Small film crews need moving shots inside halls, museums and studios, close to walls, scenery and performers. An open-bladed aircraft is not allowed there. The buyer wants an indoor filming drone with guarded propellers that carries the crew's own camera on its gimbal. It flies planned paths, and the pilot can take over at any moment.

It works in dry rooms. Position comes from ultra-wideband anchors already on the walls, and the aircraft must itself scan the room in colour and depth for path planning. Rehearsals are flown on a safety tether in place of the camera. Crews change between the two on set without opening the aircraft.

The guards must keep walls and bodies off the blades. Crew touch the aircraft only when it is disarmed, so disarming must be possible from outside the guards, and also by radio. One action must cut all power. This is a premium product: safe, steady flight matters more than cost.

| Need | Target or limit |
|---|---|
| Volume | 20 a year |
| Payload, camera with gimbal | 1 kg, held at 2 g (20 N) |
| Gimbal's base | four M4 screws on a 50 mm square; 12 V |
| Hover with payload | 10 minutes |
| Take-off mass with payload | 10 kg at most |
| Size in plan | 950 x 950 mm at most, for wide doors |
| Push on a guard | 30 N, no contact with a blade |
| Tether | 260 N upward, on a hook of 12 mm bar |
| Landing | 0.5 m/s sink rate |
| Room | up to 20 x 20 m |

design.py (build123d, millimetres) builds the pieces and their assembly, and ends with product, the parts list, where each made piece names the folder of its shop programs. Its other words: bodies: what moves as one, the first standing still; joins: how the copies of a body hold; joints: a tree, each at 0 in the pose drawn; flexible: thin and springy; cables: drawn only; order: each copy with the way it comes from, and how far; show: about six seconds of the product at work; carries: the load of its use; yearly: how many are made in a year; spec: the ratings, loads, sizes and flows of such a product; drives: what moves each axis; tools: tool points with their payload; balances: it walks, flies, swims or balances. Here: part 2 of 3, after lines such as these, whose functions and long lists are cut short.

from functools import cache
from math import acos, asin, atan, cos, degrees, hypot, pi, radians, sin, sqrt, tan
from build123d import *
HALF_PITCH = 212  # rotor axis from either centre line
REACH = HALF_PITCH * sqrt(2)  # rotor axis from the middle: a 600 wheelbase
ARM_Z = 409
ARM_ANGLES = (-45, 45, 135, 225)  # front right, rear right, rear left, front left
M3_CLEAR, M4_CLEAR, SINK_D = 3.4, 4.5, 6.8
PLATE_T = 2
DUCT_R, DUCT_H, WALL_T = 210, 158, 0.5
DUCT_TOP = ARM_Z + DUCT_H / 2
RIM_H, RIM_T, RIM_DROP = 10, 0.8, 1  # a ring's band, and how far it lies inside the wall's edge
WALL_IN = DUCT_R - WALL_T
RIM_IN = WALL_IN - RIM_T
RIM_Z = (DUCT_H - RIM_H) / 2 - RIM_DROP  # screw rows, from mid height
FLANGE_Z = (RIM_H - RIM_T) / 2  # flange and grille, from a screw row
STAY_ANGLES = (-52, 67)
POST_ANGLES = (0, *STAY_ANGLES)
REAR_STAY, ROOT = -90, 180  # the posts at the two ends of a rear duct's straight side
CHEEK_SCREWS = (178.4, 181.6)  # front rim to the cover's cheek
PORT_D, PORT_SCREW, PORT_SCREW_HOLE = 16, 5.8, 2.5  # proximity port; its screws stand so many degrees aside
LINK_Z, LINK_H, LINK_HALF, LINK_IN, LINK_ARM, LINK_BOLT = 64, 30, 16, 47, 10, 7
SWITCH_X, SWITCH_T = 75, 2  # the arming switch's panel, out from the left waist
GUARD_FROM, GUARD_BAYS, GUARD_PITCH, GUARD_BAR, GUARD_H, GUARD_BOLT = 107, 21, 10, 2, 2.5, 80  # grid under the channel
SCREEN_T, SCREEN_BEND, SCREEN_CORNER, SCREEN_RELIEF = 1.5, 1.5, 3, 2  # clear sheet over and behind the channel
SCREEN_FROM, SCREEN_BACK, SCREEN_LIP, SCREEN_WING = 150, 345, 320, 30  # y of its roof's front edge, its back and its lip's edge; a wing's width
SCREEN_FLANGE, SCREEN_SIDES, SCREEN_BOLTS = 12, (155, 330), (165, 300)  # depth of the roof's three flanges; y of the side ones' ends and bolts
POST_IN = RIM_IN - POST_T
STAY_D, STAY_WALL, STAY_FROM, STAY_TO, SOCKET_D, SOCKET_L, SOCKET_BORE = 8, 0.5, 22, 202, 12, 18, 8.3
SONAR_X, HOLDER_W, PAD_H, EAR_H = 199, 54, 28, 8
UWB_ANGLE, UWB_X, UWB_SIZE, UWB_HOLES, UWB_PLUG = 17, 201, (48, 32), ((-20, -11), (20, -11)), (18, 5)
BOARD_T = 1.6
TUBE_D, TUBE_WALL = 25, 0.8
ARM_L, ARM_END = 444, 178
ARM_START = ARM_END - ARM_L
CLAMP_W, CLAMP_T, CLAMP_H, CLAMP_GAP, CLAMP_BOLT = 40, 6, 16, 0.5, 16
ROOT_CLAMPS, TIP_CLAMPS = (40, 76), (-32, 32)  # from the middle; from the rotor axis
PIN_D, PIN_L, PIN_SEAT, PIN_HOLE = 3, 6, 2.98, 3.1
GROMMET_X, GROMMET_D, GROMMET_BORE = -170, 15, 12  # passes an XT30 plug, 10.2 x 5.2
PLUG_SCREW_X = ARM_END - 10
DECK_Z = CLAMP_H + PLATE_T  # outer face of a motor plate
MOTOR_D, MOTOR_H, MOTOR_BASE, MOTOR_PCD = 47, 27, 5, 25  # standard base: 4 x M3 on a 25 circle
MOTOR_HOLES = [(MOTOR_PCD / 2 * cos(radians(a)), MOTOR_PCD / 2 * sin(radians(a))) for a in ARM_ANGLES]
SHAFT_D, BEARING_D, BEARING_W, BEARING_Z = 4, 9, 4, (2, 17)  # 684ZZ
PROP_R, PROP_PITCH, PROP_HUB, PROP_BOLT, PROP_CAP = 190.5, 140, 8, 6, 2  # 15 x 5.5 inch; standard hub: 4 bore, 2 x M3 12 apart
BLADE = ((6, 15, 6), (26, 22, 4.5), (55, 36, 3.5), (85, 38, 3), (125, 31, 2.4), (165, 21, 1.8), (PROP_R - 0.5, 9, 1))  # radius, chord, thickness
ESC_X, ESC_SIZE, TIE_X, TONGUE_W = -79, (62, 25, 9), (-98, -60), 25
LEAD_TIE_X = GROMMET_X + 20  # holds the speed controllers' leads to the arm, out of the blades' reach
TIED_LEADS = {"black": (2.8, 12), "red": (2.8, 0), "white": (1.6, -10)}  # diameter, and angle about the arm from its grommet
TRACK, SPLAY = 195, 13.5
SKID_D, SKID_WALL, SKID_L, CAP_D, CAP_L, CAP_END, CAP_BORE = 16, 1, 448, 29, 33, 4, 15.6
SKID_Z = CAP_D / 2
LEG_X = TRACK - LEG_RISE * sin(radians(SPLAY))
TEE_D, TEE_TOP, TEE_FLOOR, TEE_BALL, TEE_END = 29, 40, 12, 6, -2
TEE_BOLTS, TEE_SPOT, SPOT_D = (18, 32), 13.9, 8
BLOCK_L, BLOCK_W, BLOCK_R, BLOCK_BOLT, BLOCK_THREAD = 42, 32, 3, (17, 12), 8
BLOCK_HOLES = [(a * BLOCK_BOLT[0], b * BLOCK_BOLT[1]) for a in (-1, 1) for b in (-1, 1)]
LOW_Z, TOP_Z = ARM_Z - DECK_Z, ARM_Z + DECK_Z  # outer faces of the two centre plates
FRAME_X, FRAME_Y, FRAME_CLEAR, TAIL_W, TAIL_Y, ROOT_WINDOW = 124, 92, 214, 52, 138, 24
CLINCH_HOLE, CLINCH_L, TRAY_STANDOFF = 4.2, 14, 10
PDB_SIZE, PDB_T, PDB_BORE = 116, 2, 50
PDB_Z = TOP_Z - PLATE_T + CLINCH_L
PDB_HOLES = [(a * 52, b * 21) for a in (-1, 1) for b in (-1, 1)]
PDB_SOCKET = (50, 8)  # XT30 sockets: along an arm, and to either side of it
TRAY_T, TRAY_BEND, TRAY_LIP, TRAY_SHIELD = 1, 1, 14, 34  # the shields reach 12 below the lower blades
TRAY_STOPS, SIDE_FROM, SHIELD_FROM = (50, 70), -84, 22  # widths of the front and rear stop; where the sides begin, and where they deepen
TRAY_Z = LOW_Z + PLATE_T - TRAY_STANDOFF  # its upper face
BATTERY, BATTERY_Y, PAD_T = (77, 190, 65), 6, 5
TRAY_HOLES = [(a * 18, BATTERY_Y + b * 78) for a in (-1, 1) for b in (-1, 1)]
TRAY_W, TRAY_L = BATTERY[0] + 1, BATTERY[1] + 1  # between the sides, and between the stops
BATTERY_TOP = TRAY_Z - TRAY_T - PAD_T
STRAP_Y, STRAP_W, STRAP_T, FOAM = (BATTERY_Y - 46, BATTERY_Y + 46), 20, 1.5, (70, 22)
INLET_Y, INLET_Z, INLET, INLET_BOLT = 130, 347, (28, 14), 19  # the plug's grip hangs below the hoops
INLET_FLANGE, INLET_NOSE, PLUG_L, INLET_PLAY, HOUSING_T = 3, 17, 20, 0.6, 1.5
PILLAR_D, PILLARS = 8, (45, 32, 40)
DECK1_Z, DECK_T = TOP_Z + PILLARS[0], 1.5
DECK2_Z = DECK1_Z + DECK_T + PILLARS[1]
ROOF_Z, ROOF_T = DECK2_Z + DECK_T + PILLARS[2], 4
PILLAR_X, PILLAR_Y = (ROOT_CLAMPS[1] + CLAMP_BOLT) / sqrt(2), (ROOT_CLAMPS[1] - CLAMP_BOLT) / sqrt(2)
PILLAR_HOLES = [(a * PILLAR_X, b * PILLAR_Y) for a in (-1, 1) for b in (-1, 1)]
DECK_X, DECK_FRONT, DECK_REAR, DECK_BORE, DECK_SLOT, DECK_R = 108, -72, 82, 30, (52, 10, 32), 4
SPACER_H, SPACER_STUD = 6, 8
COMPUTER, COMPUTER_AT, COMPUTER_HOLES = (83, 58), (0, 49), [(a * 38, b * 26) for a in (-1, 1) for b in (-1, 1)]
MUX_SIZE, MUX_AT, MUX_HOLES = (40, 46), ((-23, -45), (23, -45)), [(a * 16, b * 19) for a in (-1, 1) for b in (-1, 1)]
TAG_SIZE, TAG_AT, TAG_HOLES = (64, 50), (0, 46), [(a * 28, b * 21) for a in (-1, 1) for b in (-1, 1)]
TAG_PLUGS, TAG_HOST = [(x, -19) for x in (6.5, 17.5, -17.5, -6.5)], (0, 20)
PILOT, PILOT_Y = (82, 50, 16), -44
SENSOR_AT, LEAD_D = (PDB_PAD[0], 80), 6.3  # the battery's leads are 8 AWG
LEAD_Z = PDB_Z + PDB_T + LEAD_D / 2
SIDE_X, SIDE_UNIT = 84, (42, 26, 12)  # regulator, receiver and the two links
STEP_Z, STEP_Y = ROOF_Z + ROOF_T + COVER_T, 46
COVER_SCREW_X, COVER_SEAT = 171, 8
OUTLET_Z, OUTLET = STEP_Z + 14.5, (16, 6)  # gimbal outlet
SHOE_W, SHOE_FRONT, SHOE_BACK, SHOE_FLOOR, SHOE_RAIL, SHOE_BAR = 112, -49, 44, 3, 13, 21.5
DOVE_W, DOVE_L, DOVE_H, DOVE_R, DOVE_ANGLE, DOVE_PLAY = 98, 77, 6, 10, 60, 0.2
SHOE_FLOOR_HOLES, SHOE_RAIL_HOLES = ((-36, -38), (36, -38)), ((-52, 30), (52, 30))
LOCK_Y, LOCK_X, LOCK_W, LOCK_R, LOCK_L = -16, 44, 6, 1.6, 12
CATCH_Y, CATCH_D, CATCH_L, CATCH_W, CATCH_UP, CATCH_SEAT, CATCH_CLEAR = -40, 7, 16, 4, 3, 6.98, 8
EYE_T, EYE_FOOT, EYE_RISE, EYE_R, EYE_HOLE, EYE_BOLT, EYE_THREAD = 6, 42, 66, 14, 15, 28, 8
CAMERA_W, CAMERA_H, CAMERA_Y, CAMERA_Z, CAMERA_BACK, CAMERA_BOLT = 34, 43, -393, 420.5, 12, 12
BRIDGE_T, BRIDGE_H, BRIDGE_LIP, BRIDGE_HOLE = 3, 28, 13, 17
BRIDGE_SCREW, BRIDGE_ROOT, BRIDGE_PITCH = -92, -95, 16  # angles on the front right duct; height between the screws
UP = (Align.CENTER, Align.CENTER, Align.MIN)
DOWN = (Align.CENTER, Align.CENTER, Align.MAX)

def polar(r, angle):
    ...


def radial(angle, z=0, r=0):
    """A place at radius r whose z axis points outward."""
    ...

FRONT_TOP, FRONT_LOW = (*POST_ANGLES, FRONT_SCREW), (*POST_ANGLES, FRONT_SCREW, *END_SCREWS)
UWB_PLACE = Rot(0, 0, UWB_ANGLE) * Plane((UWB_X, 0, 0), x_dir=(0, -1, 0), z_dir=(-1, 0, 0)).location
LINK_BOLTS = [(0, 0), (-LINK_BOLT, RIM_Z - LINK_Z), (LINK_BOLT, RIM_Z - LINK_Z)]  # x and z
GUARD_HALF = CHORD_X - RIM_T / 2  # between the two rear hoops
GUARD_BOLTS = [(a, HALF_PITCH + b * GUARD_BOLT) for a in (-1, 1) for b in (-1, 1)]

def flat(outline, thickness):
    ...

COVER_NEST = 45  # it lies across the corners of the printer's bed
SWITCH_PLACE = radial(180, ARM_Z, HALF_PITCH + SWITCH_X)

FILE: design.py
@cache
def make_depth_camera():
    """Looks along +z between two hoods."""
    with BuildPart() as camera:
        Box(CAMERA_W, CAMERA_H, 17, align=UP)
        with Locations((0, 0, 6)):
            Box(CAMERA_W, CAMERA_H - 14, 11, align=UP, mode=Mode.SUBTRACT)
        fillet(camera.edges().filter_by(Axis.Y).group_by(Axis.Z)[-1], 2)
        Box(CAMERA_W - 6, CAMERA_H - 6, CAMERA_BACK, align=DOWN)
        with Locations((-8, 5, 6), (8, 5, 6), (0, -7, 6)):  # colour lens, depth lens and emitter
            Cylinder(4, 1.5, align=DOWN, mode=Mode.SUBTRACT)
        with Locations((0, CAMERA_BOLT, -CAMERA_BACK), (0, -CAMERA_BOLT, -CAMERA_BACK)):
            Cylinder(1.5, 6, align=UP, mode=Mode.SUBTRACT)
        with BuildSketch(Plane.XY.offset(-CAMERA_BACK)):  # USB-C socket
            SlotOverall(8.4, 2.6)
        extrude(amount=6.2, mode=Mode.SUBTRACT)
    return camera.part


# ================================================================ Centre frame
DUCT_CENTRES = [polar(REACH, a) for a in ARM_ANGLES]
ROOT_HOLES = [tuple((Rot(0, 0, a) * Pos(r, b * CLAMP_BOLT)).position)[:2] for a in ARM_ANGLES for r in ROOT_CLAMPS for b in (-1, 1)]
SOCKET_HOLES = [(a * LEG_X + x, y) for a in (1, -1) for x, y in BLOCK_HOLES]
INLET_HOLES = [(b * INLET_BOLT, INLET_Y) for b in (-1, 1)]


def centre_plate_outline(bottom):
    """A four-pointed star that fills the room between the ducts."""
    with BuildSketch() as plate:
        Rectangle(2 * FRAME_X, 2 * FRAME_Y)
        with Locations(*DUCT_CENTRES):
            Circle(FRAME_CLEAR, mode=Mode.SUBTRACT)
        if bottom:
            Rectangle(TAIL_W, TAIL_Y, align=(Align.CENTER, Align.MIN))
        fillet([v for v in plate.vertices() if abs(v.X) > FRAME_X - 0.01 or abs(v.Y) > FRAME_Y - 0.01], 2)
        Circle(PDB_BORE / 2 + 2, mode=Mode.SUBTRACT)
        with Locations(*ROOT_HOLES, *SOCKET_HOLES, *(INLET_HOLES if bottom else ())):
            Circle(M3_CLEAR / 2, mode=Mode.SUBTRACT)
        with Locations(*(TRAY_HOLES if bottom else PDB_HOLES)):
            Circle(CLINCH_HOLE / 2, mode=Mode.SUBTRACT)
        with PolarLocations(54, 4):
            SlotOverall(38, 24, mode=Mode.SUBTRACT)
        with PolarLocations(sum(ROOT_CLAMPS) / 2, 4, ARM_ANGLES[0]):
            Circle(ROOT_WINDOW / 2, mode=Mode.SUBTRACT)
        if bottom:
            with Locations(*[(a * (LEG_X + (CLAMP_H + PLATE_T / 2) * tan(radians(SPLAY))), 0) for a in (1, -1)]):
                Circle(TUBE_D / 2 + 1, mode=Mode.SUBTRACT)
            with Locations((0, INLET_Y + INLET[1] / 2)):  # open to the rear, so that the battery leads lie in with their inlet on
                RectangleRounded(INLET[0] + 2 * INLET_PLAY, 2 * INLET[1], 1.5, mode=Mode.SUBTRACT)
        else:
            with Locations((LEG_X, 0), (-LEG_X, 0)):
                Circle(ROOT_WINDOW / 2, mode=Mode.SUBTRACT)
    return plate.sketch


@cache
def make_bottom_plate():
    return flat(centre_plate_outline(True), PLATE_T)


@cache
def make_top_plate():
    return flat(centre_plate_outline(False), PLATE_T)


def around(centre, holes):
    return [(centre[0] + x, centre[1] + y) for x, y in holes]


DECK1_HOLES = [*around(COMPUTER_AT, COMPUTER_HOLES), *around(MUX_AT[0], MUX_HOLES), *around(MUX_AT[1], MUX_HOLES)]
DECK2_HOLES = around(TAG_AT, TAG_HOLES)
DECK1_WINDOWS, DECK2_WINDOWS = [(COMPUTER_AT, (62, 42)), *[(at, (24, 24)) for at in MUX_AT]], [(TAG_AT, (44, 38))]  # under the boards


def deck_outline(holes, windows):
    with BuildSketch() as deck:
        with Locations((0, DECK_FRONT)):
            Rectangle(2 * DECK_X, DECK_REAR - DECK_FRONT, align=(Align.CENTER, Align.MIN))
        with Locations(*DUCT_CENTRES):
            Circle(FRAME_CLEAR + 1, mode=Mode.SUBTRACT)
        fillet(deck.vertices(), DECK_R)
        Circle(DECK_BORE / 2, mode=Mode.SUBTRACT)
        with Locations((DECK_SLOT[0], 0), (-DECK_SLOT[0], 0)):
            SlotOverall(DECK_SLOT[2], DECK_SLOT[1], rotation=90, mode=Mode.SUBTRACT)
        for at, size in windows:
            with Locations(at):
                RectangleRounded(*size, DECK_R, mode=Mode.SUBTRACT)
        with Locations(*PILLAR_HOLES, *holes):
            Circle(M3_CLEAR / 2, mode=Mode.SUBTRACT)
    return deck.sketch


@cache
def make_lower_deck():
    return flat(deck_outline(DECK1_HOLES, DECK1_WINDOWS), DECK_T)


@cache
def make_upper_deck():
    return flat(deck_outline(DECK2_HOLES, DECK2_WINDOWS), DECK_T)


def roof_outline():
    with BuildSketch() as roof:
        RectangleRounded(2 * PILLAR_X + 15, 2 * PILLAR_Y + 15, 7.5)
        RectangleRounded(90, 64, 14, mode=Mode.SUBTRACT)
        with Locations((58.5, 0), (-58.5, 0)):
            SlotOverall(46, 16, rotation=90, mode=Mode.SUBTRACT)
        with Locations((0, CATCH_Y)):
            Circle(CATCH_CLEAR / 2, mode=Mode.SUBTRACT)
    return roof.sketch


@cache
def make_roof_plate():
    """Ties the pillars under the cover, and takes the screws of the shoe."""
    outline = roof_outline()
    with BuildPart() as roof:
        extrude(outline, ROOF_T, dir=(0, 0, 1))
        with Locations(*[(x, y, ROOF_T) for x, y in PILLAR_HOLES]):
            CounterSinkHole(M3_CLEAR / 2, SINK_D / 2, counter_sink_angle=90)
        with Locations(*SHOE_FLOOR_HOLES, *SHOE_RAIL_HOLES):
            Hole(1.5)
    return roof.part


SIDE_TO = TRAY_L / 2 - 3 * TRAY_BEND
TRAY_FOLDS = [  # the way that each flange faces, how far out its inner face lies, and its runs: from, to, depth
    (270, TRAY_L / 2, [(-TRAY_STOPS[0] / 2, TRAY_STOPS[0] / 2, TRAY_LIP)]),
    (90, TRAY_L / 2, [(-TRAY_STOPS[1] / 2, TRAY_STOPS[1] / 2, TRAY_SHIELD)]),
    *[(90 - b * 90, TRAY_W / 2, [(b * SIDE_FROM, b * SIDE_TO, TRAY_LIP), (b * SHIELD_FROM, b * SIDE_TO, TRAY_SHIELD)]) for b in (1, -1)]]


def tray_outline():
    """The flat of the tray between its bends."""
    with BuildSketch() as tray:
        Rectangle(TRAY_W - 2 * TRAY_BEND, TRAY_L - 2 * TRAY_BEND)
        RectangleRounded(58, 62, 8, mode=Mode.SUBTRACT)
        with Locations(*[(x, y - BATTERY_Y) for x, y in TRAY_HOLES]):
            Circle(M3_CLEAR / 2, mode=Mode.SUBTRACT)
        with Locations((0, 74), (0, -74)):
            Circle(11, mode=Mode.SUBTRACT)
    return tray.sketch


def flange_outline(runs, start):
    """A flange laid flat: x is its depth, from start."""
    with BuildSketch() as flange:
        for a, b, depth in runs:
            with Locations((start, (a + b) / 2)):
                Rectangle(depth - start, abs(b - a), align=(Align.MIN, Align.CENTER))
        fillet([v for v in flange.vertices() if v.X > start + 0.01], 3)
    return flange.sketch


@cache
def make_battery_tray():
    """Its underside is z = 0. Flanges locate the pack on all four sides, and shield its rear corners from the blades."""
    outline, flanges = tray_outline(), [flange_outline(runs, TRAY_BEND) for _, _, runs in TRAY_FOLDS]
    with BuildPart() as tray:
        extrude(outline, TRAY_T, dir=(0, 0, 1))
        for (angle, out, runs), flange in zip(TRAY_FOLDS, flanges):
            a, b, _ = runs[0]
            with BuildSketch(Plane(Rot(0, 0, angle) * Pos(0, (a + b) / 2) * Rot(90, 0, 0))):
                with Locations((out - TRAY_BEND, -TRAY_BEND)):
                    Circle(TRAY_BEND + TRAY_T)
                    Circle(TRAY_BEND, mode=Mode.SUBTRACT)
                    Rectangle(10, 10, align=(Align.MIN, Align.MIN), mode=Mode.INTERSECT)
            extrude(amount=abs(b - a) / 2, both=True)
            extrude(radial(angle, 0, out) * flange, TRAY_T, dir=(*polar(1, angle), 0))
    return tray.part


@cache
def make_inlet_housing():
    """Hangs the battery inlet under the bottom plate, and walls its leads off from the blades. Open to the rear; the inlet bears at z = 0."""
    width, depth = (size + INLET_PLAY for size in INLET)
    with BuildPart() as housing:
        with BuildSketch():
            RectangleRounded(width + 2 * HOUSING_T, depth + 2 * HOUSING_T, HOUSING_T)
            SlotOverall(2 * INLET_BOLT + 8, 8)
            with Locations((0, HOUSING_T)):
                Rectangle(width, depth + 2 * HOUSING_T, mode=Mode.SUBTRACT)
            with Locations((INLET_BOLT, 0), (-INLET_BOLT, 0)):
                Circle(M3_CLEAR / 2, mode=Mode.SUBTRACT)
        extrude(amount=LOW_Z - INLET_Z)
    return housing.part


def foam_outline():
    with BuildSketch() as pad:
        RectangleRounded(*FOAM, 3)
    return pad.sketch


@cache
def make_foam_pad():
    return flat(foam_outline(), PAD_T)


# ================================================================ Circuit boards
def board(size, corner, holes, hole, thickness=BOARD_T, bore=0):
    with BuildPart() as pcb:
        with BuildSketch():
            RectangleRounded(*size, corner)
            with Locations(*holes):
                Circle(hole / 2, mode=Mode.SUBTRACT)
            if bore:
                Circle(bore / 2, mode=Mode.SUBTRACT)
        extrude(amount=thickness)
    return pcb.part


BOARD_R, PDB_R = 2, 12


@cache
def make_power_board():
    return board((PDB_SIZE, PDB_SIZE), PDB_R, PDB_HOLES, 3.2, PDB_T, PDB_BORE)


@cache
def make_multiplexer_board():
    return board(MUX_SIZE, BOARD_R, MUX_HOLES, 3.2)


@cache
def make_tag_board():
    return board(TAG_SIZE, BOARD_R, TAG_HOLES, 3.2)


@cache
def make_corner_radio_board():
    return board(UWB_SIZE, BOARD_R, UWB_HOLES, 2.7)


# ================================================================ Bought units
@cache
def make_motor_base():
    with BuildPart() as base:
        Cylinder(MOTOR_D / 2 - 1.5, MOTOR_BASE, align=UP)
        Cylinder(7, BEARING_Z[1] + BEARING_W, align=UP)
        Cylinder(3.75, MOTOR_H, align=UP, mode=Mode.SUBTRACT)
        Cylinder(BEARING_D / 2, BEARING_Z[0] + BEARING_W, align=UP, mode=Mode.SUBTRACT)
        with Locations((0, 0, BEARING_Z[1])):
            Cylinder(BEARING_D / 2, BEARING_W, align=UP, mode=Mode.SUBTRACT)
        with Locations(*MOTOR_HOLES):
            Cylinder(1.5, MOTOR_BASE, align=UP, mode=Mode.SUBTRACT)
        with PolarLocations(15, 4):
            Cylinder(4.5, MOTOR_BASE, align=UP, mode=Mode.SUBTRACT)
    return base.part


@cache
def make_motor_stator():
    """41 x 10 stack with twelve wound teeth."""
    with BuildPart() as stator:
        with Locations((0, 0, 13.5)):
            Cylinder(10.5, 10)
            with PolarLocations(15, 12):
                Box(10.4, 2.4, 10)
            with PolarLocations(14.8, 12):
                Box(7.4, 5.4, 14)
            with PolarLocations(19.7, 12):
                Box(1, 7.5, 10)
            Cylinder(7, 10, mode=Mode.SUBTRACT)
    return stator.part


@cache
def make_motor_bearing():
    with BuildPart() as bearing:
        Cylinder(BEARING_D / 2, BEARING_W, align=UP)
        Cylinder(SHAFT_D / 2 + 0.02, BEARING_W, align=UP, mode=Mode.SUBTRACT)
    return bearing.part


@cache
def make_motor_bell():
    """Flux ring with fourteen magnets, spoked top, and the shaft with its circlip."""
    top, r = BEARING_Z[1] + BEARING_W, MOTOR_D / 2
    with BuildPart() as bell:
        with BuildSketch(Plane.XZ):
            Polygon((0, 0.6), (SHAFT_D / 2, 0.6), (SHAFT_D / 2, 1.3), (3.5, 1.3), (3.5, 1.9), (SHAFT_D / 2, 1.9), (SHAFT_D / 2, top), (2.8, top), (2.8, top + 1), (9, top + 1), (11, top + 3),
                    (r - 1, top + 1), (r - 1, 6.5), (r, 6.5), (r, top + 2), (r - 2, top + 3.5), (10, MOTOR_H), (SHAFT_D / 2, MOTOR_H), (SHAFT_D / 2, MOTOR_H + PROP_HUB + 1), (0, MOTOR_H + PROP_HUB + 1), align=None)
        revolve(axis=Axis.Z)
        with Locations((0, 0, 13.5)), PolarLocations(21.7, 14):
            Box(1.8, 7, 11)
        with Locations((0, 0, top + 0.5)), PolarLocations(16, 6, 30):
            Cylinder(4.2, 8, align=UP, mode=Mode.SUBTRACT)
        with Locations((0, PROP_BOLT, MOTOR_H), (0, -PROP_BOLT, MOTOR_H)):
            Cylinder(1.5, 5, align=DOWN, mode=Mode.SUBTRACT)
    return bell.part


def propeller(hand):
    """hand 1 lifts when it turns anticlockwise, seen from above."""
    with BuildPart() as blade:
        for r, chord, thick in BLADE:
            pitch = min(degrees(atan(PROP_PITCH / (2 * pi * r))), 22) if r > BLADE[0][0] else 0
            with BuildSketch(Plane.YZ.offset(r)):
                with BuildLine():
                    along, across = Vector(*polar(chord / 2, pitch)), Vector(*polar(1, pitch + 90))
                    camber = thick / 4 if pitch else 0
                    back, face = (ThreePointArc(across * 0.2 * b + along, across * (camber + b * thick / 2), across * 0.2 * b - along) for b in (1, -1))
                    Line(back @ 0, face @ 0)
                    Line(back @ 1, face @ 1)
                make_face()
        loft()
        if hand < 0:
            mirror(about=Plane.XZ, mode=Mode.REPLACE)
    with BuildPart() as prop:
        with PolarLocations(0, 2):
            add(blade.part)
        Cylinder(12, PROP_HUB)
        Hole(SHAFT_D / 2)
        with Locations((0, PROP_BOLT), (0, -PROP_BOLT)):
            Hole(1.6)
    return prop.part


@cache
def make_ccw_propeller():
    return propeller(1)


@cache
def make_cw_propeller():
    return propeller(-1)


@cache
def make_propeller_plate():
    with BuildPart() as plate:
        Cylinder(10, PROP_CAP, align=UP)
        Hole(SHAFT_D / 2 + 0.05)
        with Locations((0, PROP_BOLT), (0, -PROP_BOLT)):
            Hole(1.6)
    return plate.part


def case(size, edge=2, sockets=()):
    """A boxed unit standing on z = 0. sockets: x, y, z and the size of each recess."""
    with BuildPart() as unit:
        Box(*size, align=UP)
        fillet(unit.edges().filter_by(Axis.Z), edge)
        for x, y, z, *recess in sockets:
            with Locations((x, y, z)):
                Box(*recess, mode=Mode.SUBTRACT)
    return unit.part


@cache
def make_speed_controller():
    return case(ESC_SIZE, 2, [(0, y, ESC_SIZE[2], 26, 2, 3) for y in (-8, -4, 0, 4, 8)])


def side_unit():
    return case(SIDE_UNIT, 2, [(-SIDE_UNIT[0] / 2, 0, SIDE_UNIT[2] / 2, 1, 21, 9)])


@cache
def make_regulator():
    return side_unit()


@cache
def make_receiver():
    return side_unit()


@cache
def make_data_link():
    return side_unit()


@cache
def make_video_link():
    return side_unit()


@cache
def make_flight_controller():
    length, width, height = PILOT
    return case(PILOT, 6, [(0, width / 2, height / 2, 69, 1, 12), (-20, -width / 2, height / 2, 20, 1, 6), *[(b * length / 2, 12, height / 2, 1, 10, 6) for b in (-1, 1)]])


@cache
def make_computer():
    with BuildPart() as computer:
        Box(*COMPUTER, BOARD_T, align=UP)
        with Locations(*COMPUTER_HOLES):
            Hole(1.6)
        with Locations((0, 5 - COMPUTER[1] / 2, 0)):  # sockets
            Box(69, 10, 15, align=UP)
        with Locations((0, COMPUTER[1] / 2 - 4, 0)):
            Box(30, 8, 12, align=UP)
        with Locations((0, 1, 0)):  # heat sink
            Box(46, 34, 4, align=UP)
            with GridLocations(4, 0, 12, 1):
                Box(1.4, 34, 15, align=UP)
    return computer.part


@cache
def make_proximity_sensor():
    with BuildPart() as sonar:
        Box(22, 20, BOARD_T, align=DOWN)
        Box(16, 14, BOARD_T + 3, align=DOWN)
        Cylinder(PORT_D / 2 - 0.1, WALL_IN - SONAR_X - 0.2, align=UP)
    return sonar.part


@cache
def make_current_sensor():
    with BuildPart() as sensor:
        Box(14, 10, 24, align=UP)
        with Locations((0, 0, LEAD_Z - TOP_Z)):
            Cylinder(4, 10, rotation=(90, 0, 0), mode=Mode.SUBTRACT)
    return sensor.part


@cache
def make_battery():
    with BuildPart() as pack:
        Box(*BATTERY, align=DOWN)
        fillet(pack.edges().filter_by(Axis.Y), 3)
    return pack.part


@cache
def make_battery_inlet():
    """Its flange bears at z = 0."""
    with BuildPart() as inlet:
        with BuildSketch(Plane.XY.offset(-INLET_NOSE)):
            RectangleRounded(*INLET, 2)
        extrude(amount=INLET_NOSE + 12)
        with BuildSketch():
            SlotOverall(2 * INLET_BOLT + 10, INLET[1] + 4)
            with Locations((INLET_BOLT, 0), (-INLET_BOLT, 0)):
                Circle(1.6, mode=Mode.SUBTRACT)
        extrude(amount=-INLET_FLANGE)
        with Locations((0, 0, -INLET_NOSE)):
            Box(INLET[0] - 4, INLET[1] - 4, 9, align=UP, mode=Mode.SUBTRACT)
    return inlet.part


@cache
def make_battery_plug():
    with BuildPart() as plug:
        with BuildSketch():
            RectangleRounded(*INLET, 2)
        extrude(amount=-PLUG_L)
        Box(INLET[0] - 4, INLET[1] - 4 + 0.04, 8, align=UP)  # a tight push fit in the inlet
    return plug.part


def loop(inside, thick, broad, head):
    """A band drawn tight round an outline, with its lock on one side."""
    with BuildPart() as strap:
        with BuildSketch():
            add(inside)
            offset(amount=thick)
            with Locations((inside.bounding_box().max.X, 0)):
                Rectangle(*head, align=(Align.MIN, Align.CENTER))
            add(inside, mode=Mode.SUBTRACT)
        extrude(amount=broad / 2, both=True)
    return strap.part


@cache
def make_battery_strap():
    """Over the tray and its sides, and under the pack."""
    top = (BATTERY[2] + PAD_T + TRAY_T) / 2
    wide, edge = TRAY_W / 2 + TRAY_T, top - TRAY_T - TRAY_SHIELD
    with BuildSketch() as inside:
        right = [(BATTERY[0] / 2, -top), (BATTERY[0] / 2, edge - 10), (wide, edge), (wide, top)]
        Polygon(*right, *[(-x, y) for x, y in reversed(right)], align=None)
    return loop(inside.sketch, STRAP_T, STRAP_W, (2 * STRAP_T, 40))


@cache
def make_cable_tie():
    with BuildSketch() as inside:
        Rectangle(TONGUE_W, ESC_SIZE[2] + PLATE_T)
    return loop(inside.sketch, 1, 3.6, (4, 5))


@cache
def make_lead_tie():
    """Round the arm and the three leads on each side of it."""
    with BuildSketch() as inside:
        Circle(TUBE_D / 2)
        for d, angle in TIED_LEADS.values():
            with PolarLocations((TUBE_D + d) / 2, 2, angle):
                Circle(d / 2)
        make_hull()
    return loop(inside.sketch, 1, 2.5, (4, 4))


@cache
def make_grommet():
    """As it lies in the arm's wall; the tube's axis is x, the hole's y."""
    with BuildPart() as grommet:
        Cylinder(GROMMET_D / 2 + 1.5, TUBE_D, rotation=(-90, 0, 0), align=UP)
        Cylinder(TUBE_D / 2 + 1, TUBE_D, rotation=(0, 90, 0), mode=Mode.INTERSECT)
        Cylinder(TUBE_D / 2, TUBE_D, rotation=(0, 90, 0), mode=Mode.SUBTRACT)
        with BuildPart():
            Cylinder(GROMMET_D / 2, TUBE_D / 2 + 0.5, rotation=(-90, 0, 0), align=UP)
            Cylinder(TUBE_D / 2 + 0.5, TUBE_D, rotation=(0, 90, 0), mode=Mode.INTERSECT)
        with BuildPart():
            Cylinder(GROMMET_D / 2 + 0.7, TUBE_D, rotation=(-90, 0, 0), align=UP)
            Cylinder(TUBE_D / 2 - TUBE_WALL, TUBE_D, rotation=(0, 90, 0), mode=Mode.INTERSECT)
        Cylinder(TUBE_D / 2 - TUBE_WALL - 0.8, TUBE_D, rotation=(0, 90, 0), mode=Mode.SUBTRACT)
        Cylinder(GROMMET_BORE / 2, 2 * TUBE_D, rotation=(90, 0, 0), mode=Mode.SUBTRACT)
    return grommet.part


@cache
def make_arm_bush():
    """Guards the leads where they enter the arm; its flange bears at z = 0."""
    with BuildPart() as bush:
        Cylinder(TUBE_D / 2, 1, align=UP)
        Cylinder(TUBE_D / 2 - TUBE_WALL + 0.25, 4, align=DOWN)
        Hole(10)
    return bush.part


@cache
def make_gimbal_outlet():
    with BuildPart() as outlet:
        Box(OUTLET[0] + 3, OUTLET[1] + 3, 1, align=UP)
        Box(*OUTLET, 12, align=DOWN)
        Box(OUTLET[0] - 2, OUTLET[1] - 2, 10, mode=Mode.SUBTRACT)
    return outlet.part


@cache
def make_arming_switch():
    with BuildPart() as switch:
        for d, z0, z1 in ((9.5, -14, -SWITCH_T), (7, -SWITCH_T, 3), (4, 3, 7)):
            with Locations((0, 0, z0)):
                Cylinder(d / 2, z1 - z0, align=UP)
        with Locations((-2.2, 0, -14), (2.2, 0, -14)):
            Box(1.6, 0.6, 5.1, align=DOWN)
    return switch.part


@cache
def make_catch_body():
    """Flush with the shoe's floor at z = 0; its spring is not drawn"""
    with BuildPart() as body:
        Cylinder(CATCH_D / 2, CATCH_L, align=DOWN)
        chamfer(body.edges().sort_by(Axis.Z)[0], 0.4)
        Box(CATCH_W + 0.06, CATCH_W + 0.06, CATCH_L - 2, align=DOWN, mode=Mode.SUBTRACT)
    return body.part


@cache
def make_catch_pin():
    """The plate rides in over its ramp, and its square back keeps the plate in until a thumb presses it down."""
    half = CATCH_W / 2
    with BuildPart() as pin:
        with BuildSketch(Plane.YZ):
            Polygon((-half, -8), (half, -8), (half, CATCH_UP), (half - 0.3, CATCH_UP), (-half, 0.5), align=None)
        extrude(amount=half, both=True)
    return pin.part


@cache
def make_switch_nut():
    with BuildPart() as part:
        with BuildSketch():
            RegularPolygon(5, 6, major_radius=False)
        extrude(amount=2)
        Hole(3.5)
    return part.part


# ================================================================ Standard parts
# Every M3 and M4 nut locks; screws in tapped metal, the motors' and propellers' among them, go in with medium thread locker.
@cache
def screw(kind, d, length):
    """The head bears at z = 0 and the shank points down; a countersunk head ends at z = 0."""
    r, tip = d / 2, 0.12 * d
    head, key = {"cap": ([(0.875 * d + 0.125 * (d == 3), 0), (0.875 * d + 0.125 * (d == 3), 0.9 * d), (0.8 * d, d), (0, d)], 0.8 * d),
                 "button": ([(0.95 * d, 0), (0.95 * d, 0.08 * d), (0.86 * d, 0.22 * d), (0.66 * d, 0.42 * d), (0.4 * d, 0.55 * d), (0, 0.55 * d)], 0.63 * d),
                 "pan": ([(0.95 * d, 0), (0.95 * d, 0.45 * d), (0.62 * d, 0.83 * d), (0, 0.83 * d)], 0.6 * d),
                 "sunk": ([(1.12 * d, 0), (0, 0)], 0.66 * d),
                 "set": ([(0, 0)], 0.5 * d)}[kind]
    point = [(0.3, -length), (r, 0.8 * d - length)] if kind == "pan" else [(r - tip, -length), (r, tip - length)]
    with BuildPart() as part:
        with BuildSketch(Plane.XZ):
            Polygon((0, -length), *point, (r, -0.62 * d if kind == "sunk" else 0), *head, align=None)
        revolve(axis=Axis.Z)
        with BuildSketch(Plane.XY.offset(head[-1][1])):
            if kind == "pan":
                Rectangle(1.7 * key, 0.5)
                Rectangle(0.5, 1.7 * key)
            else:
                RegularPolygon(key / 2, 6, major_radius=False)
        extrude(amount=-0.4 * d, mode=Mode.SUBTRACT)
    return part.part

@cache
def lock_nut(d):
    flats = {3: 5.5, 4: 7}[d]
    with BuildPart() as part:
        with BuildSketch():
            RegularPolygon(flats / 2, 6, major_radius=False)
        extrude(amount=0.8 * d)
        Cylinder(flats / 2 - 0.2, d + 1, align=UP)
        Hole(d / 2)
    return part.part


@cache
def ring(outside, bore, length, start=0):
    with BuildPart() as part:
        with Locations((0, 0, start)):
            Cylinder(outside / 2, length, align=UP)
        Hole(bore / 2)
    return part.part


@cache
def make_dowel():
    with BuildPart() as pin:
        Cylinder(PIN_D / 2, PIN_L, align=UP)
        chamfer(pin.edges().filter_by(GeomType.CIRCLE), 0.3)
    return pin.part


@cache
def standoff(length, stud, depth, flats=0):
    """M3: tapped at the top; a stud below, or tapped there too."""
    with BuildPart() as part:
        with BuildSketch():
            RegularPolygon(flats / 2, 6, major_radius=False) if flats else Circle(PILLAR_D / 2)
        extrude(amount=length)
        with Locations((0, 0, length)):
            Cylinder(1.5, depth, align=DOWN, mode=Mode.SUBTRACT)
        if stud:
            Cylinder(1.5, stud, align=DOWN)
        else:
            Cylinder(1.5, depth, align=UP, mode=Mode.SUBTRACT)
    return part.part


# ================================================================ Places, joins and order of assembly
PLACES, JOINS, BODIES, JOINTS, DRIVES = {}, [], {"frame": []}, [], []
FLAT = Rot(0, 180, 0) * Rot(0, 0, 90)  # a nut on the channel side of a ring, with a flat toward the flange
FLIP, X, Y, Z = Rot(180, 0, 0), Vector(1, 0, 0), Vector(0, 1, 0), Vector(0, 0, 1)


def copies(piece, *places):
    """Notes where copies of a piece stand, and gives their names."""
    known = PLACES.setdefault(piece, [])
    known.extend(places)
    return [f"{piece}-{k + 1}" for k in range(len(known) - len(places), len(known))]


def way(place, direction=Z):
    return [round(v, 6) for v in (place * Pos(direction)).position - place.position]


def put(names, direction=Z, travel=30):
    return {"put": names, "from": list(direction), "travel": travel}


def fit(steps, piece, *places, travel=30, side=Z):
    """Adds copies of a piece to an order of assembly; each comes in along its own z, or along side."""
    names, ways = copies(piece, *places), {}
    for name, place in zip(names, places):
        ways.setdefault(tuple(way(place, side)), []).append(name)
    steps += [put(group, direction, travel) for direction, group in ways.items()]
    return names


def fit_group(steps, name, inner, direction=Z, travel=60):
    steps += [{"group": name, "steps": inner}, put(["@" + name], direction, travel)]


def join(how, names, *others):
    JOINS.extend([name, other, how] for name in names for other in others)


def on(points, z, down=False):
    return [Pos(x, y, z) * FLIP if down else Pos(x, y, z) for x, y in points]


ARM_NAMES, PROP_ANGLES = ("front right", "rear right", "rear left", "front left"), (30, 160, 45, 108)
ARMS = [Rot(0, 0, a) * Pos(REACH, 0, ARM_Z) for a in ARM_ANGLES]
HALF = Plane((0, 0, 0), x_dir=(0, 1, 0), z_dir=(1, 0, 0)).location  # a clamp half under the tube


def motor_set(k, lower):
    """Plate, motor and speed controller; then the propeller, which goes on later."""
    base, steps, later = ARMS[k] * FLIP if lower else ARMS[k], [], []
    name, hand = f"{ARM_NAMES[k]} {'lower' if lower else 'upper'}", (-1) ** (k + lower)
    seat = base * Pos(0, 0, DECK_Z)
    spin = Rot(0, 0, (PROP_ANGLES[k] - ARM_ANGLES[k] + 90 * lower) * (-1) ** lower)
    plate = fit(steps, "Motor plate", base * Pos(0, 0, CLAMP_H))
    fixed = copies("Motor base", seat) + copies("Motor stator", seat) + copies("Motor bearing", *[seat * Pos(0, 0, z) for z in BEARING_Z])
    bell = copies("Motor bell", seat * spin)
    steps.append(put(fixed + bell, way(base)))
    fit(steps, "Cap screw M3x6", *[base * place for place in on(MOTOR_HOLES, CLAMP_H, down=True)])
    controller = fit(steps, "Speed controller", seat * Pos(ESC_X, 0, 0))
    ties = copies("Cable tie", *[seat * Pos(x, 0, (ESC_SIZE[2] - PLATE_T) / 2) * HALF for x in TIE_X])
    steps.append({"put": ties, "in_place": "tied"})
    join("tie", ties, *controller, *plate)
    top = seat * spin * Pos(0, 0, MOTOR_H)
    upright = top * Pos(0, 0, PROP_HUB / 2) * Rot(180 * lower, 0, 0)  # the cambered side is up on both rotors
    turning = fit(later, "CCW propeller" if hand > 0 else "CW propeller", upright, side=-Z if lower else Z)
    turning += fit(later, "Propeller plate", top * Pos(0, 0, PROP_HUB))
    turning += fit(later, "Cap screw M3x14", *[top * Pos(0, b * PROP_BOLT, PROP_HUB + PROP_CAP) for b in (-1, 1)])
    BODIES[name] = bell + turning
    JOINTS.append({"name": name, "type": "hinge", "on": "frame", "moves": name, "at": list(top.position), "axis": [0, 0, hand]})
    DRIVES.append({"joint": name, "by": [fixed[1], bell[0]], "rated": 0.35, "peak": 0.5, "speed": 7300 * 6, "brake": False})
    return name, steps, later, way(base)


def pinned_half(steps, place, name, direction):
    inner = []
    half = fit(inner, "Clamp half", place * HALF)
    join("press", fit(inner, "Dowel", place * Pos(0, 0, -CLAMP_H)), *half)
    fit_group(steps, name, inner, direction)


def duct_set(k):
    """One arm with its two motors and its duct, built aside."""
    arm, rear, steps, props = ARMS[k], k in (1, 2), [], []
    side = (-1) ** k
    duct = arm if side > 0 else arm * FLIP
    tube_name = fit(steps, "Arm", arm)
    if rear:
        join("glue", fit(steps, "Root post", arm * Rot(0, 0, ROOT), side=X, travel=80), *tube_name)
    join("snap", fit(steps, "Grommet", *[place * Pos(GROMMET_X, 0, 0) for place in (arm, arm * FLIP)], side=Y), *tube_name)
    join("press", fit(steps, "Arm bush", arm * radial(180, 0, -ARM_START)), *tube_name)
    hub = fit(steps, "Stay hub", duct, side=X, travel=ARM_END + 40)
    pinned_half(steps, arm * Pos(TIP_CLAMPS[0], 0, 0), f"{ARM_NAMES[k]} tip clamp", -Z)
    fit(steps, "Clamp half", arm * Pos(TIP_CLAMPS[1], 0, 0) * HALF, *[arm * Pos(x, 0, 0) * FLIP * HALF for x in TIP_CLAMPS], side=-Y)
    for lower in (0, 1):
        name, inner, later, direction = motor_set(k, lower)
        fit_group(steps, name + " motor", inner, direction)
        props += later
    bolts = [(x, b * CLAMP_BOLT) for x in TIP_CLAMPS for b in (-1, 1)]
    fit(steps, "Cap screw M3x45", *[arm * place for place in on(bolts, DECK_Z)], travel=50)
    fit(steps, "Lock nut M3", *[arm * place for place in on(bolts, -DECK_Z, down=True)], travel=11)
    tie = copies("Lead tie", arm * Pos(LEAD_TIE_X, 0, 0) * HALF)
    steps.append({"put": tie, "in_place": "tied"})
    join("tie", tie, *tube_name)
    for a in (*STAY_ANGLES, REAR_STAY) if rear else STAY_ANGLES:
        stay = fit(steps, "Stay", duct * Rot(0, 0, a) * Pos(STAY_FROM, 0, 0), side=X)
        join("glue", stay, *hub, *fit(steps, "Stay post", duct * Rot(0, 0, a), side=X))
    fit(steps, "Sensor holder", arm, side=X)
    fit(steps, "Tapping screw 2.2x6.5", arm * Pos(PLUG_SCREW_X, 0, TUBE_D / 2))
    fit(steps, "Proximity sensor", arm * radial(0, 0, SONAR_X))
    corner = []
    fit(corner, "Corner post", arm)
    fit(corner, "Corner radio board", arm * UWB_PLACE)
    fit(corner, "Tapping screw 2.2x6.5", *[arm * UWB_PLACE * place for place in on(UWB_HOLES, BOARD_T)])
    fit_group(steps, f"{ARM_NAMES[k]} corner", corner, way(arm, X))
    steps += props
    kind = "Front" if not rear else "Rear" if side < 0 else "Left rear"
    top_rim = copies(f"{kind} rim", Pos(0, 0, RIM_Z) * arm)
    wall = copies("Rear wall", duct) if rear else copies("Right front wall" if side > 0 else "Left front wall", arm)
    steps += [put(top_rim), put(copies(f"{kind} hoop", Pos(0, 0, -RIM_Z) * arm), -Z), put(wall, Z, DUCT_H + 10)]
    rows = [(a, b * RIM_Z) for b, row in ((1, FRONT_TOP), (-1, FRONT_LOW)) for a in ((*POST_ANGLES, ROOT) if rear else row)]  # a rear wall's last screws go in with the channel screen
    for a, z in rows:
        posted = rear or a in POST_ANGLES
        fit(steps, "Button screw M4x12" if posted else "Button screw M4x8", arm * radial(side * a, z, WALL_IN if a == ROOT else DUCT_R), travel=14)
        fit(steps, "Lock nut M4", arm * radial(side * a, z, POST_IN if posted else RIM_IN - 0.04) * FLIP, travel=9)
    fit(steps, "Tapping screw 2.2x16", *[arm * radial(b * PORT_SCREW, 0, DUCT_R) for b in (-1, 1)])
    net = copies("Rear grille" if rear else "Front grille", Pos(0, 0, RIM_Z + FLANGE_Z) * duct)
    join("tie", net, *top_rim)
    return steps, net


def leg_set(foot):
    steps = []
    tee = fit(steps, "Tee", foot)
    sleeve = fit(steps, "Tee sleeve", foot * Rot(90, 0, 0), travel=45)
    skid = fit(steps, "Skid", foot * Rot(0, 0, 90), side=X, travel=SKID_L / 2 + 30)
    join("weld", sleeve, *tee)  # TIG, all round the saddle
    join("glue", skid, *sleeve)
    for piece, b in (("Red cap", -1), ("Black cap", 1)):
        join("press", fit(steps, piece, Pos(foot.position.X, b * (SKID_L / 2 + CAP_END), SKID_Z) * Rot(90 * b, 0, 0), side=-Z, travel=40), *skid)
    fit(steps, "Leg", foot * Pos(0, 0, TEE_FLOOR) * Rot(0, -90, 0), side=X, travel=40)
    fit(steps, "Cap screw M3x35", *[foot * radial(0, z, TEE_SPOT) for z in TEE_BOLTS], travel=40)
    fit(steps, "Lock nut M3", *[foot * radial(180, z, TEE_SPOT) for z in TEE_BOLTS])
    return steps


def carry(steps, z, holes, boards):
    """Boards on spacers, on a deck whose underside is at z."""
    fit(steps, "Spacer", *on(holes, z + DECK_T))
    fit(steps, "Lock nut M3", *on(holes, z, down=True))
    for piece, at in boards:
        fit(steps, piece, Pos(*at, z + DECK_T + SPACER_H))
    fit(steps, "Button screw M3x6", *on(holes, z + DECK_T + SPACER_H + BOARD_T))


def side_units(steps, z, deck, right, left):
    for piece, angle in ((right, 0), (left, 180)):  # held by double-sided tape, which is not drawn
        join("glue", fit(steps, piece, Rot(0, 0, angle) * Pos(SIDE_X, 0, z + DECK_T)), *deck)


def order_of_assembly():
    steps = []
    # Bottom plate and legs
    bottom = fit(steps, "Bottom plate", Pos(0, 0, LOW_Z))
    join("press", fit(steps, "Tray standoff", *on(TRAY_HOLES, LOW_Z + PLATE_T, down=True), side=-Z), *bottom)  # clinched: the head is not drawn
    fit(steps, "Leg socket", *[Rot(0, 0, a) * Pos(LEG_X, 0, ARM_Z) for a in (0, 180)])
    fit(steps, "Button screw M3x8", *on(SOCKET_HOLES, LOW_Z, down=True))
    for name, a in (("right leg", 0), ("left leg", 180)):
        foot = Rot(0, 0, a) * Pos(TRACK, 0, SKID_Z) * Rot(0, -SPLAY, 0)
        fit_group(steps, name, leg_set(foot), way(foot, -Z))
        fit(steps, "Cap screw M4x40", Rot(0, 0, a) * Pos(LEG_X, 0, ARM_Z) * radial(90, 0, BLOCK_W / 2), travel=42)
        fit(steps, "Lock nut M4", Rot(0, 0, a) * Pos(LEG_X, 0, ARM_Z) * radial(270, 0, BLOCK_W / 2), travel=10)
    # Arms with their ducts, and the top plate
    grilles = []
    for k, arm in enumerate(ARMS):
        inner, outer = (arm * Pos(r - REACH, 0, 0) for r in ROOT_CLAMPS)
        pinned_half(steps, inner, f"{ARM_NAMES[k]} root clamp", Z)
        fit(steps, "Clamp half", outer * HALF, side=Y)
        built, net = duct_set(k)
        fit_group(steps, f"{ARM_NAMES[k]} duct", built, Z, DUCT_H + 20)
        fit(steps, "Clamp half", inner * FLIP * HALF, outer * FLIP * HALF, side=-Y)
        grilles += net
    lid = []
    top = fit(lid, "Top plate", Pos(0, 0, TOP_Z - PLATE_T))
    join("press", fit(lid, "Clinch standoff", *on(PDB_HOLES, TOP_Z - PLATE_T), side=-Z), *top)
    fit_group(steps, "top plate", lid, Z, 80)
    fit(steps, "Button screw M3x8", *on(SOCKET_HOLES, TOP_Z))
    plain = [(x, y) for x, y in ROOT_HOLES if abs(abs(x) - PILLAR_X) > 0.1]
    fit(steps, "Cap screw M3x45", *on(plain, LOW_Z, down=True), travel=50)
    fit(steps, "Lock nut M3", *on(plain, TOP_Z))
    fit(steps, "Cap screw M3x45", *on(PILLAR_HOLES, LOW_Z, down=True), travel=50)
    fit(steps, "Lower pillar", *on(PILLAR_HOLES, TOP_Z))
    # Depth camera on its bridge; its lead is laid into the front waist before the links close that
    inner, face = [], Pos(0, CAMERA_Y, CAMERA_Z) * Rot(90, 0, 0)
    fit(inner, "Camera bridge", Location())
    fit(inner, "Depth camera", face)
    fit(inner, "Button screw M3x8", *[face * place for place in on([(0, CAMERA_BOLT), (0, -CAMERA_BOLT)], -CAMERA_BACK - BRIDGE_T, down=True)])
    fit_group(steps, "camera", inner, -Y)
    feet = [(ARMS[k], side * BRIDGE_SCREW, b * BRIDGE_PITCH / 2) for k, side in ((0, 1), (3, -1)) for b in (-1, 1)]
    fit(steps, "Button screw M3x10", *[arm * radial(a, z, DUCT_R + BRIDGE_T) for arm, a, z in feet], travel=11)
    fit(steps, "Lock nut M3", *[arm * radial(a, z, WALL_IN - 0.03) * FLIP for arm, a, z in feet], travel=8)
    # Links between the ducts
    for a in (0, 180, 270):
        for b in (1, -1):
            upright, inner = Rot(0, 0, a) * Pos(HALF_PITCH, 0, ARM_Z + b * LINK_Z), []
            link = upright if b > 0 else upright * FLIP
            if b > 0 and a != 270:
                block = fit(inner, "Duct link", link)
                join("press", fit(inner, "Insert", link * Pos(COVER_SCREW_X - HALF_PITCH, 0, LINK_H / 2)), *block)  # knurled, and melted in with a hot iron
                fit_group(steps, f"link {a}", inner)
            elif a == 180:
                fit(inner, "Switch link", upright)
                fit(inner, "Arming switch", SWITCH_PLACE, side=-Z, travel=12)
                fit(inner, "Switch nut", SWITCH_PLACE)
                fit_group(steps, "switch link", inner, -Z, 100)
            else:
                fit(steps, "Duct link", link, travel=40)
            face = HALF_PITCH - WALL_IN + 0.03
            fit(steps, "Washer", link * radial(90, 0, face), link * radial(270, 0, face), travel=8)
            bolts = [(link * Pos(x, 0, z), HALF_PITCH - sqrt(RIM_IN ** 2 - (LINK_BOLT + 2.8) ** 2) if x else face + 0.5) for x, z in LINK_BOLTS]
            fit(steps, "Button screw M3x12", *[at * radial(90, 0, seat) for at, seat in bolts], travel=22)
            fit(steps, "Lock nut M3", *[at * radial(270, 0, seat) for at, seat in bolts], travel=7)
    # Electronics. The power board comes with its leads, current sensor and inlet on, soldered on the bench.
    fit(steps, "Power board", Pos(0, 0, PDB_Z), travel=60)
    fit(steps, "Button screw M3x6", *on(PDB_HOLES, PDB_Z + PDB_T))
    join("glue", fit(steps, "Current sensor", Pos(*SENSOR_AT, TOP_Z)), *top)  # double-sided tape
    fit(steps, "Inlet housing", Pos(0, INLET_Y, INLET_Z), side=-Z, travel=70)
    fit(steps, "Battery inlet", Pos(0, INLET_Y, INLET_Z), side=-Z)
    fit(steps, "Cap screw M3x55", *on(INLET_HOLES, INLET_Z - INLET_FLANGE, down=True), travel=60)
    fit(steps, "Lock nut M3", *on(INLET_HOLES, LOW_Z + PLATE_T))
    fit(steps, "Channel guard", Pos(0, 0, ARM_Z - RIM_Z), side=-Z)
    rails = [Pos(0, y, ARM_Z - RIM_Z) * Rot(0, 0, 90 - a * 90) for a, y in GUARD_BOLTS]
    fit(steps, "Button screw M3x8", *[at * radial(0, 0, GUARD_HALF + RIM_T) for at in rails], travel=10)
    fit(steps, "Lock nut M3", *[at * radial(0, 0, GUARD_HALF - GUARD_BAR) * FLAT for at in rails], travel=7)
    fit(steps, "Channel screen", Pos(0, 0, ARM_Z), side=Y, travel=HALF_PITCH + DUCT_R - SCREEN_FROM)
    ends = [(ARMS[k], side * REAR_STAY, b * RIM_Z) for k, side in ((1, -1), (2, 1)) for b in (-1, 1)]
    fit(steps, "Button screw M4x12", *[arm * radial(a, z, DUCT_R + SCREEN_T) for arm, a, z in ends], travel=14)
    for arm, a, z in ends:  # each nut comes in past its ring's flange, from above or below
        seat = arm * radial(a, z, POST_IN) * FLIP
        steps.append({"put": copies("Lock nut M4", seat), "path": [way(seat, 9 * Z), [0, 0, z]]})
    rails = [Pos(0, y, ARM_Z + RIM_Z) * Rot(0, 0, a) for a in (0, 180) for y in SCREEN_BOLTS]
    fit(steps, "Button screw M3x8", *[at * radial(0, 0, GUARD_HALF + RIM_T) for at in rails], travel=10)
    for at in rails:  # each nut comes down through the duct's open top and in under the rim
        seat = at * radial(0, 0, GUARD_HALF - SCREEN_T) * FLAT
        steps.append({"put": copies("Lock nut M3", seat), "path": [way(seat, 7 * Z), [0, 0, -SCREEN_FLANGE], way(seat, -35 * Z), [0, 0, 40]]})
    inner = []
    deck = fit(inner, "Lower deck", Pos(0, 0, DECK1_Z))
    carry(inner, DECK1_Z, DECK1_HOLES, [("Computer", COMPUTER_AT), *[("Multiplexer board", at) for at in MUX_AT]])
    side_units(inner, DECK1_Z, deck, "Regulator", "Receiver")
    fit_group(steps, "lower deck", inner)
    fit(steps, "Middle pillar", *on(PILLAR_HOLES, DECK1_Z + DECK_T))
    inner = []
    deck = fit(inner, "Upper deck", Pos(0, 0, DECK2_Z))
    carry(inner, DECK2_Z, DECK2_HOLES, [("Tag board", TAG_AT)])
    side_units(inner, DECK2_Z, deck, "Data link", "Video link")
    pads = fit(inner, "Foam pad", *on([(0, PILOT_Y + b * 13) for b in (-1, 1)], DECK2_Z + DECK_T))
    join("glue", pads, *deck, *fit(inner, "Flight controller", Pos(0, PILOT_Y, DECK2_Z + DECK_T + PAD_T)))
    fit_group(steps, "upper deck", inner)
    fit(steps, "Upper pillar", *on(PILLAR_HOLES, DECK2_Z + DECK_T))
    fit(steps, "Roof plate", Pos(0, 0, ROOF_Z))
    fit(steps, "Sunk screw M3x12", *on(PILLAR_HOLES, ROOF_Z + ROOF_T))
    steps.append({"put": grilles, "in_place": "threaded"})
    # Cover, shoe and eye
    inner = []
    cover = fit(inner, "Cover", Rot(0, 0, -COVER_NEST))
    join("glue", fit(inner, "Gimbal outlet", Pos(0, STEP_Y, OUTLET_Z) * Rot(90, 0, 0), travel=15), *cover)
    fit_group(steps, "cover", inner, Z, 130)
    fit(steps, "Button screw M3x12", *on([(b * COVER_SCREW_X, 0) for b in (-1, 1)], DUCT_TOP + COVER_SEAT))
    fit(steps, "Tapping screw 2.2x6.5", *[ARMS[k] * radial(a, RIM_Z, RIM_IN) * FLIP for k in (0, 3) for a in CHEEK_SCREWS], travel=30)
    inner, slide = [], STEP_Z + SHOE_FLOOR
    shoe = fit(inner, "Shoe", Pos(0, 0, STEP_Z))
    catch = copies("Catch body", Pos(0, CATCH_Y, slide)) + copies("Catch pin", Pos(0, CATCH_Y, slide))
    inner.append(put(catch))
    join("press", catch[:1], *shoe)
    fit_group(steps, "shoe", inner)
    fit(steps, "Sunk screw M3x10", *on(SHOE_FLOOR_HOLES, STEP_Z + SHOE_FLOOR))
    fit(steps, "Rail screw M3x20", *on(SHOE_RAIL_HOLES, STEP_Z + SHOE_RAIL))
    inner = []
    fit(inner, "Slide plate", Pos(0, 0, slide))
    fit(inner, "Tether eye", Pos(0, EYE_T / 2, slide + DOVE_H) * Rot(90, 0, 0), side=Y)
    fit(inner, "Sunk screw M3x12", *on([(b * EYE_BOLT, 0) for b in (-1, 1)], slide, down=True))
    fit_group(steps, "eye", inner, -Y, 95)
    steps[-1]["aside"] = {catch[1]: [0, 0, -CATCH_UP - 0.1]}
    fit(steps, "Lock screw", Pos(0, LOCK_Y) * radial(0, slide + DOVE_H / 2, LOCK_X + LOCK_L), travel=15)
    # Battery
    inner = []
    tray = fit(inner, "Battery tray", Pos(0, BATTERY_Y, TRAY_Z - TRAY_T))
    join("glue", fit(inner, "Foam pad", *on([(0, y) for y in STRAP_Y], BATTERY_TOP), side=-Z), *tray)
    fit_group(steps, "tray", inner, -Z, 80)
    fit(steps, "Button screw M3x6", *on(TRAY_HOLES, TRAY_Z - TRAY_T, down=True))
    battery = fit(steps, "Battery", Pos(0, BATTERY_Y, BATTERY_TOP), side=-Z, travel=80)
    straps = copies("Battery strap", *[Pos(0, y, (TRAY_Z + BATTERY_TOP - BATTERY[2]) / 2) * Rot(90, 0, 0) for y in STRAP_Y])
    steps.append({"put": straps, "in_place": "tied"})
    join("tie", straps, *battery, *tray)
    join("press", fit(steps, "Battery plug", Pos(0, INLET_Y, INLET_Z - INLET_NOSE), side=-Z, travel=50), "Battery inlet-1")  # held by its sprung contacts, and pulled out by hand
    return steps


ORDER = order_of_assembly()


# ================================================================ Wiring
def lead(d, colour, points, place=Location()):
    """A cable along straight runs, each corner rounded to a little over three diameters.
    Signal and low-rail cables have two or more cores in the one jacket that is drawn; their plugs are left off"""
    p = [(place * Pos(*point)).position for point in points]
    ways = [(b - a).normalized() for a, b in zip(p, p[1:])]
    through = [(p[0], ways[0])]
    for corner, before, after in zip(p[1:], ways, ways[1:]):
        cut = 3.2 * d * tan(radians(before.get_angle(after)) / 2)
        through += [(corner - before * cut, before), (corner + after * cut, after)]
    through.append((p[-1], ways[-1]))
    return {"d": d, "finish": f"{colour} rubber", "through": [["frame", [round(v, 2) for v in at], [round(v, 4) for v in to]] for at, to in through]}


PLUG_H, XT30_H = 4.3, 11  # height of a signal socket and of an XT30 socket above their boards
PILOT_Z, PILOT_BACK = DECK2_Z + DECK_T + PAD_T, PILOT_Y + PILOT[1] / 2
LOWER_Z, UPPER_Z = (z + DECK_T + SPACER_H + BOARD_T + PLUG_H for z in (DECK1_Z, DECK2_Z))  # the sockets on each deck's boards


def arm_cables(k):
    arm, cables = ARMS[k], []

    def world(x, y, z):
        return tuple((arm * Pos(x, y, z)).position)

    inlet, mid = ESC_X - ESC_SIZE[0] / 2, DECK_Z + ESC_SIZE[2] / 2

    def tied(s, colour, turn, end):
        """Slantwise out of the grommet, along the arm under the lead tie, then round the arm to the speed controller."""
        d, angle = TIED_LEADS[colour]
        y, z = polar((TUBE_D + d) / 2, angle)
        run = [(GROMMET_X - 30, turn, z), (GROMMET_X - TUBE_D / 2 + turn, turn, z), (GROMMET_X + 3, y + 1.3, z), (LEAD_TIE_X - 10, y + 1.3, z), (LEAD_TIE_X - 4, y, z), (LEAD_TIE_X + 6, y, z),
               (LEAD_TIE_X + 18, *polar(DECK_Z, 1.4 * angle + 40)), (inlet - 9, end, mid), (inlet, end, mid)]
        return [(x, s * y, s * z) for x, y, z in run]

    for s in (1, -1):  # upper motor, lower motor
        for colour, lane, turn, pin, end in (("red", 3, 4.5, 2.5, 4), ("black", -3, -3, -2.5, -4)):  # 16 AWG supply
            rise, top = (20 if s > 0 else 16) - REACH, PDB_Z + PDB_T + XT30_H - ARM_Z
            socket = (PDB_SOCKET[0] - REACH, s * (PDB_SOCKET[1] + pin))
            route = [(*socket, top), (*socket, top + 10), (rise, s * lane, top + 10), (rise, s * lane, s * 4), (GROMMET_X - 55, s * lane, s * 4), *tied(s, colour, turn, end)]
            cables.append(lead(TIED_LEADS[colour][0], colour, route, arm))
        x, y, _ = world(10 - REACH, s * 7, 0)
        z = PILOT_Z + 4 + 2 * k
        route = [(-s * 2 + x, PILOT_BACK, z), (x, y, z), *[world(*p) for p in ((10 - REACH, s * 7, s * 3), (GROMMET_X - 55, s * 7, s * 3), *tied(s, "white", 7, 9))]]
        cables.append(lead(TIED_LEADS["white"][0], "white", route))  # throttle pulse and its ground
        for colour, y in (("yellow", -4), ("blue", 0), ("red", 4)):  # 13 AWG phases
            z = DECK_Z + MOTOR_BASE / 2
            cables.append(lead(3.8, colour, [(inlet + ESC_SIZE[0], 1.5 * y, s * mid), (-42, 1.5 * y, s * mid), (-28, y, s * z), (1.5 - MOTOR_D / 2, y, s * z)], arm))
    px, py = around(TAG_AT, TAG_PLUGS)[k]
    sonar = SONAR_X - BOARD_T - 3
    for colour, b in (("red", 1), ("grey", -1)):  # corner bus: a supply pair and a screened I2C pair
        x, y, _ = world(6 - REACH, b, 0)
        z, pin = UPPER_Z + 10 + 2 * k, UWB_PLUG[1] - 1.5 + b
        cables.append(lead(1.6, colour, [(px + b, py, UPPER_Z), (px + b, py, z), (x, y, z), (x, y, ARM_Z), world(sonar, b, 0)]))
        plug = [tuple((UWB_PLACE * Pos(UWB_PLUG[0], UWB_PLUG[1] + b, BOARD_T + PLUG_H + h)).position) for h in (10, 0)]
        cables.append(lead(1.6, colour, [(sonar, 0, pin), (ARM_END + 6, 0, pin), *plug], arm))
    return cables
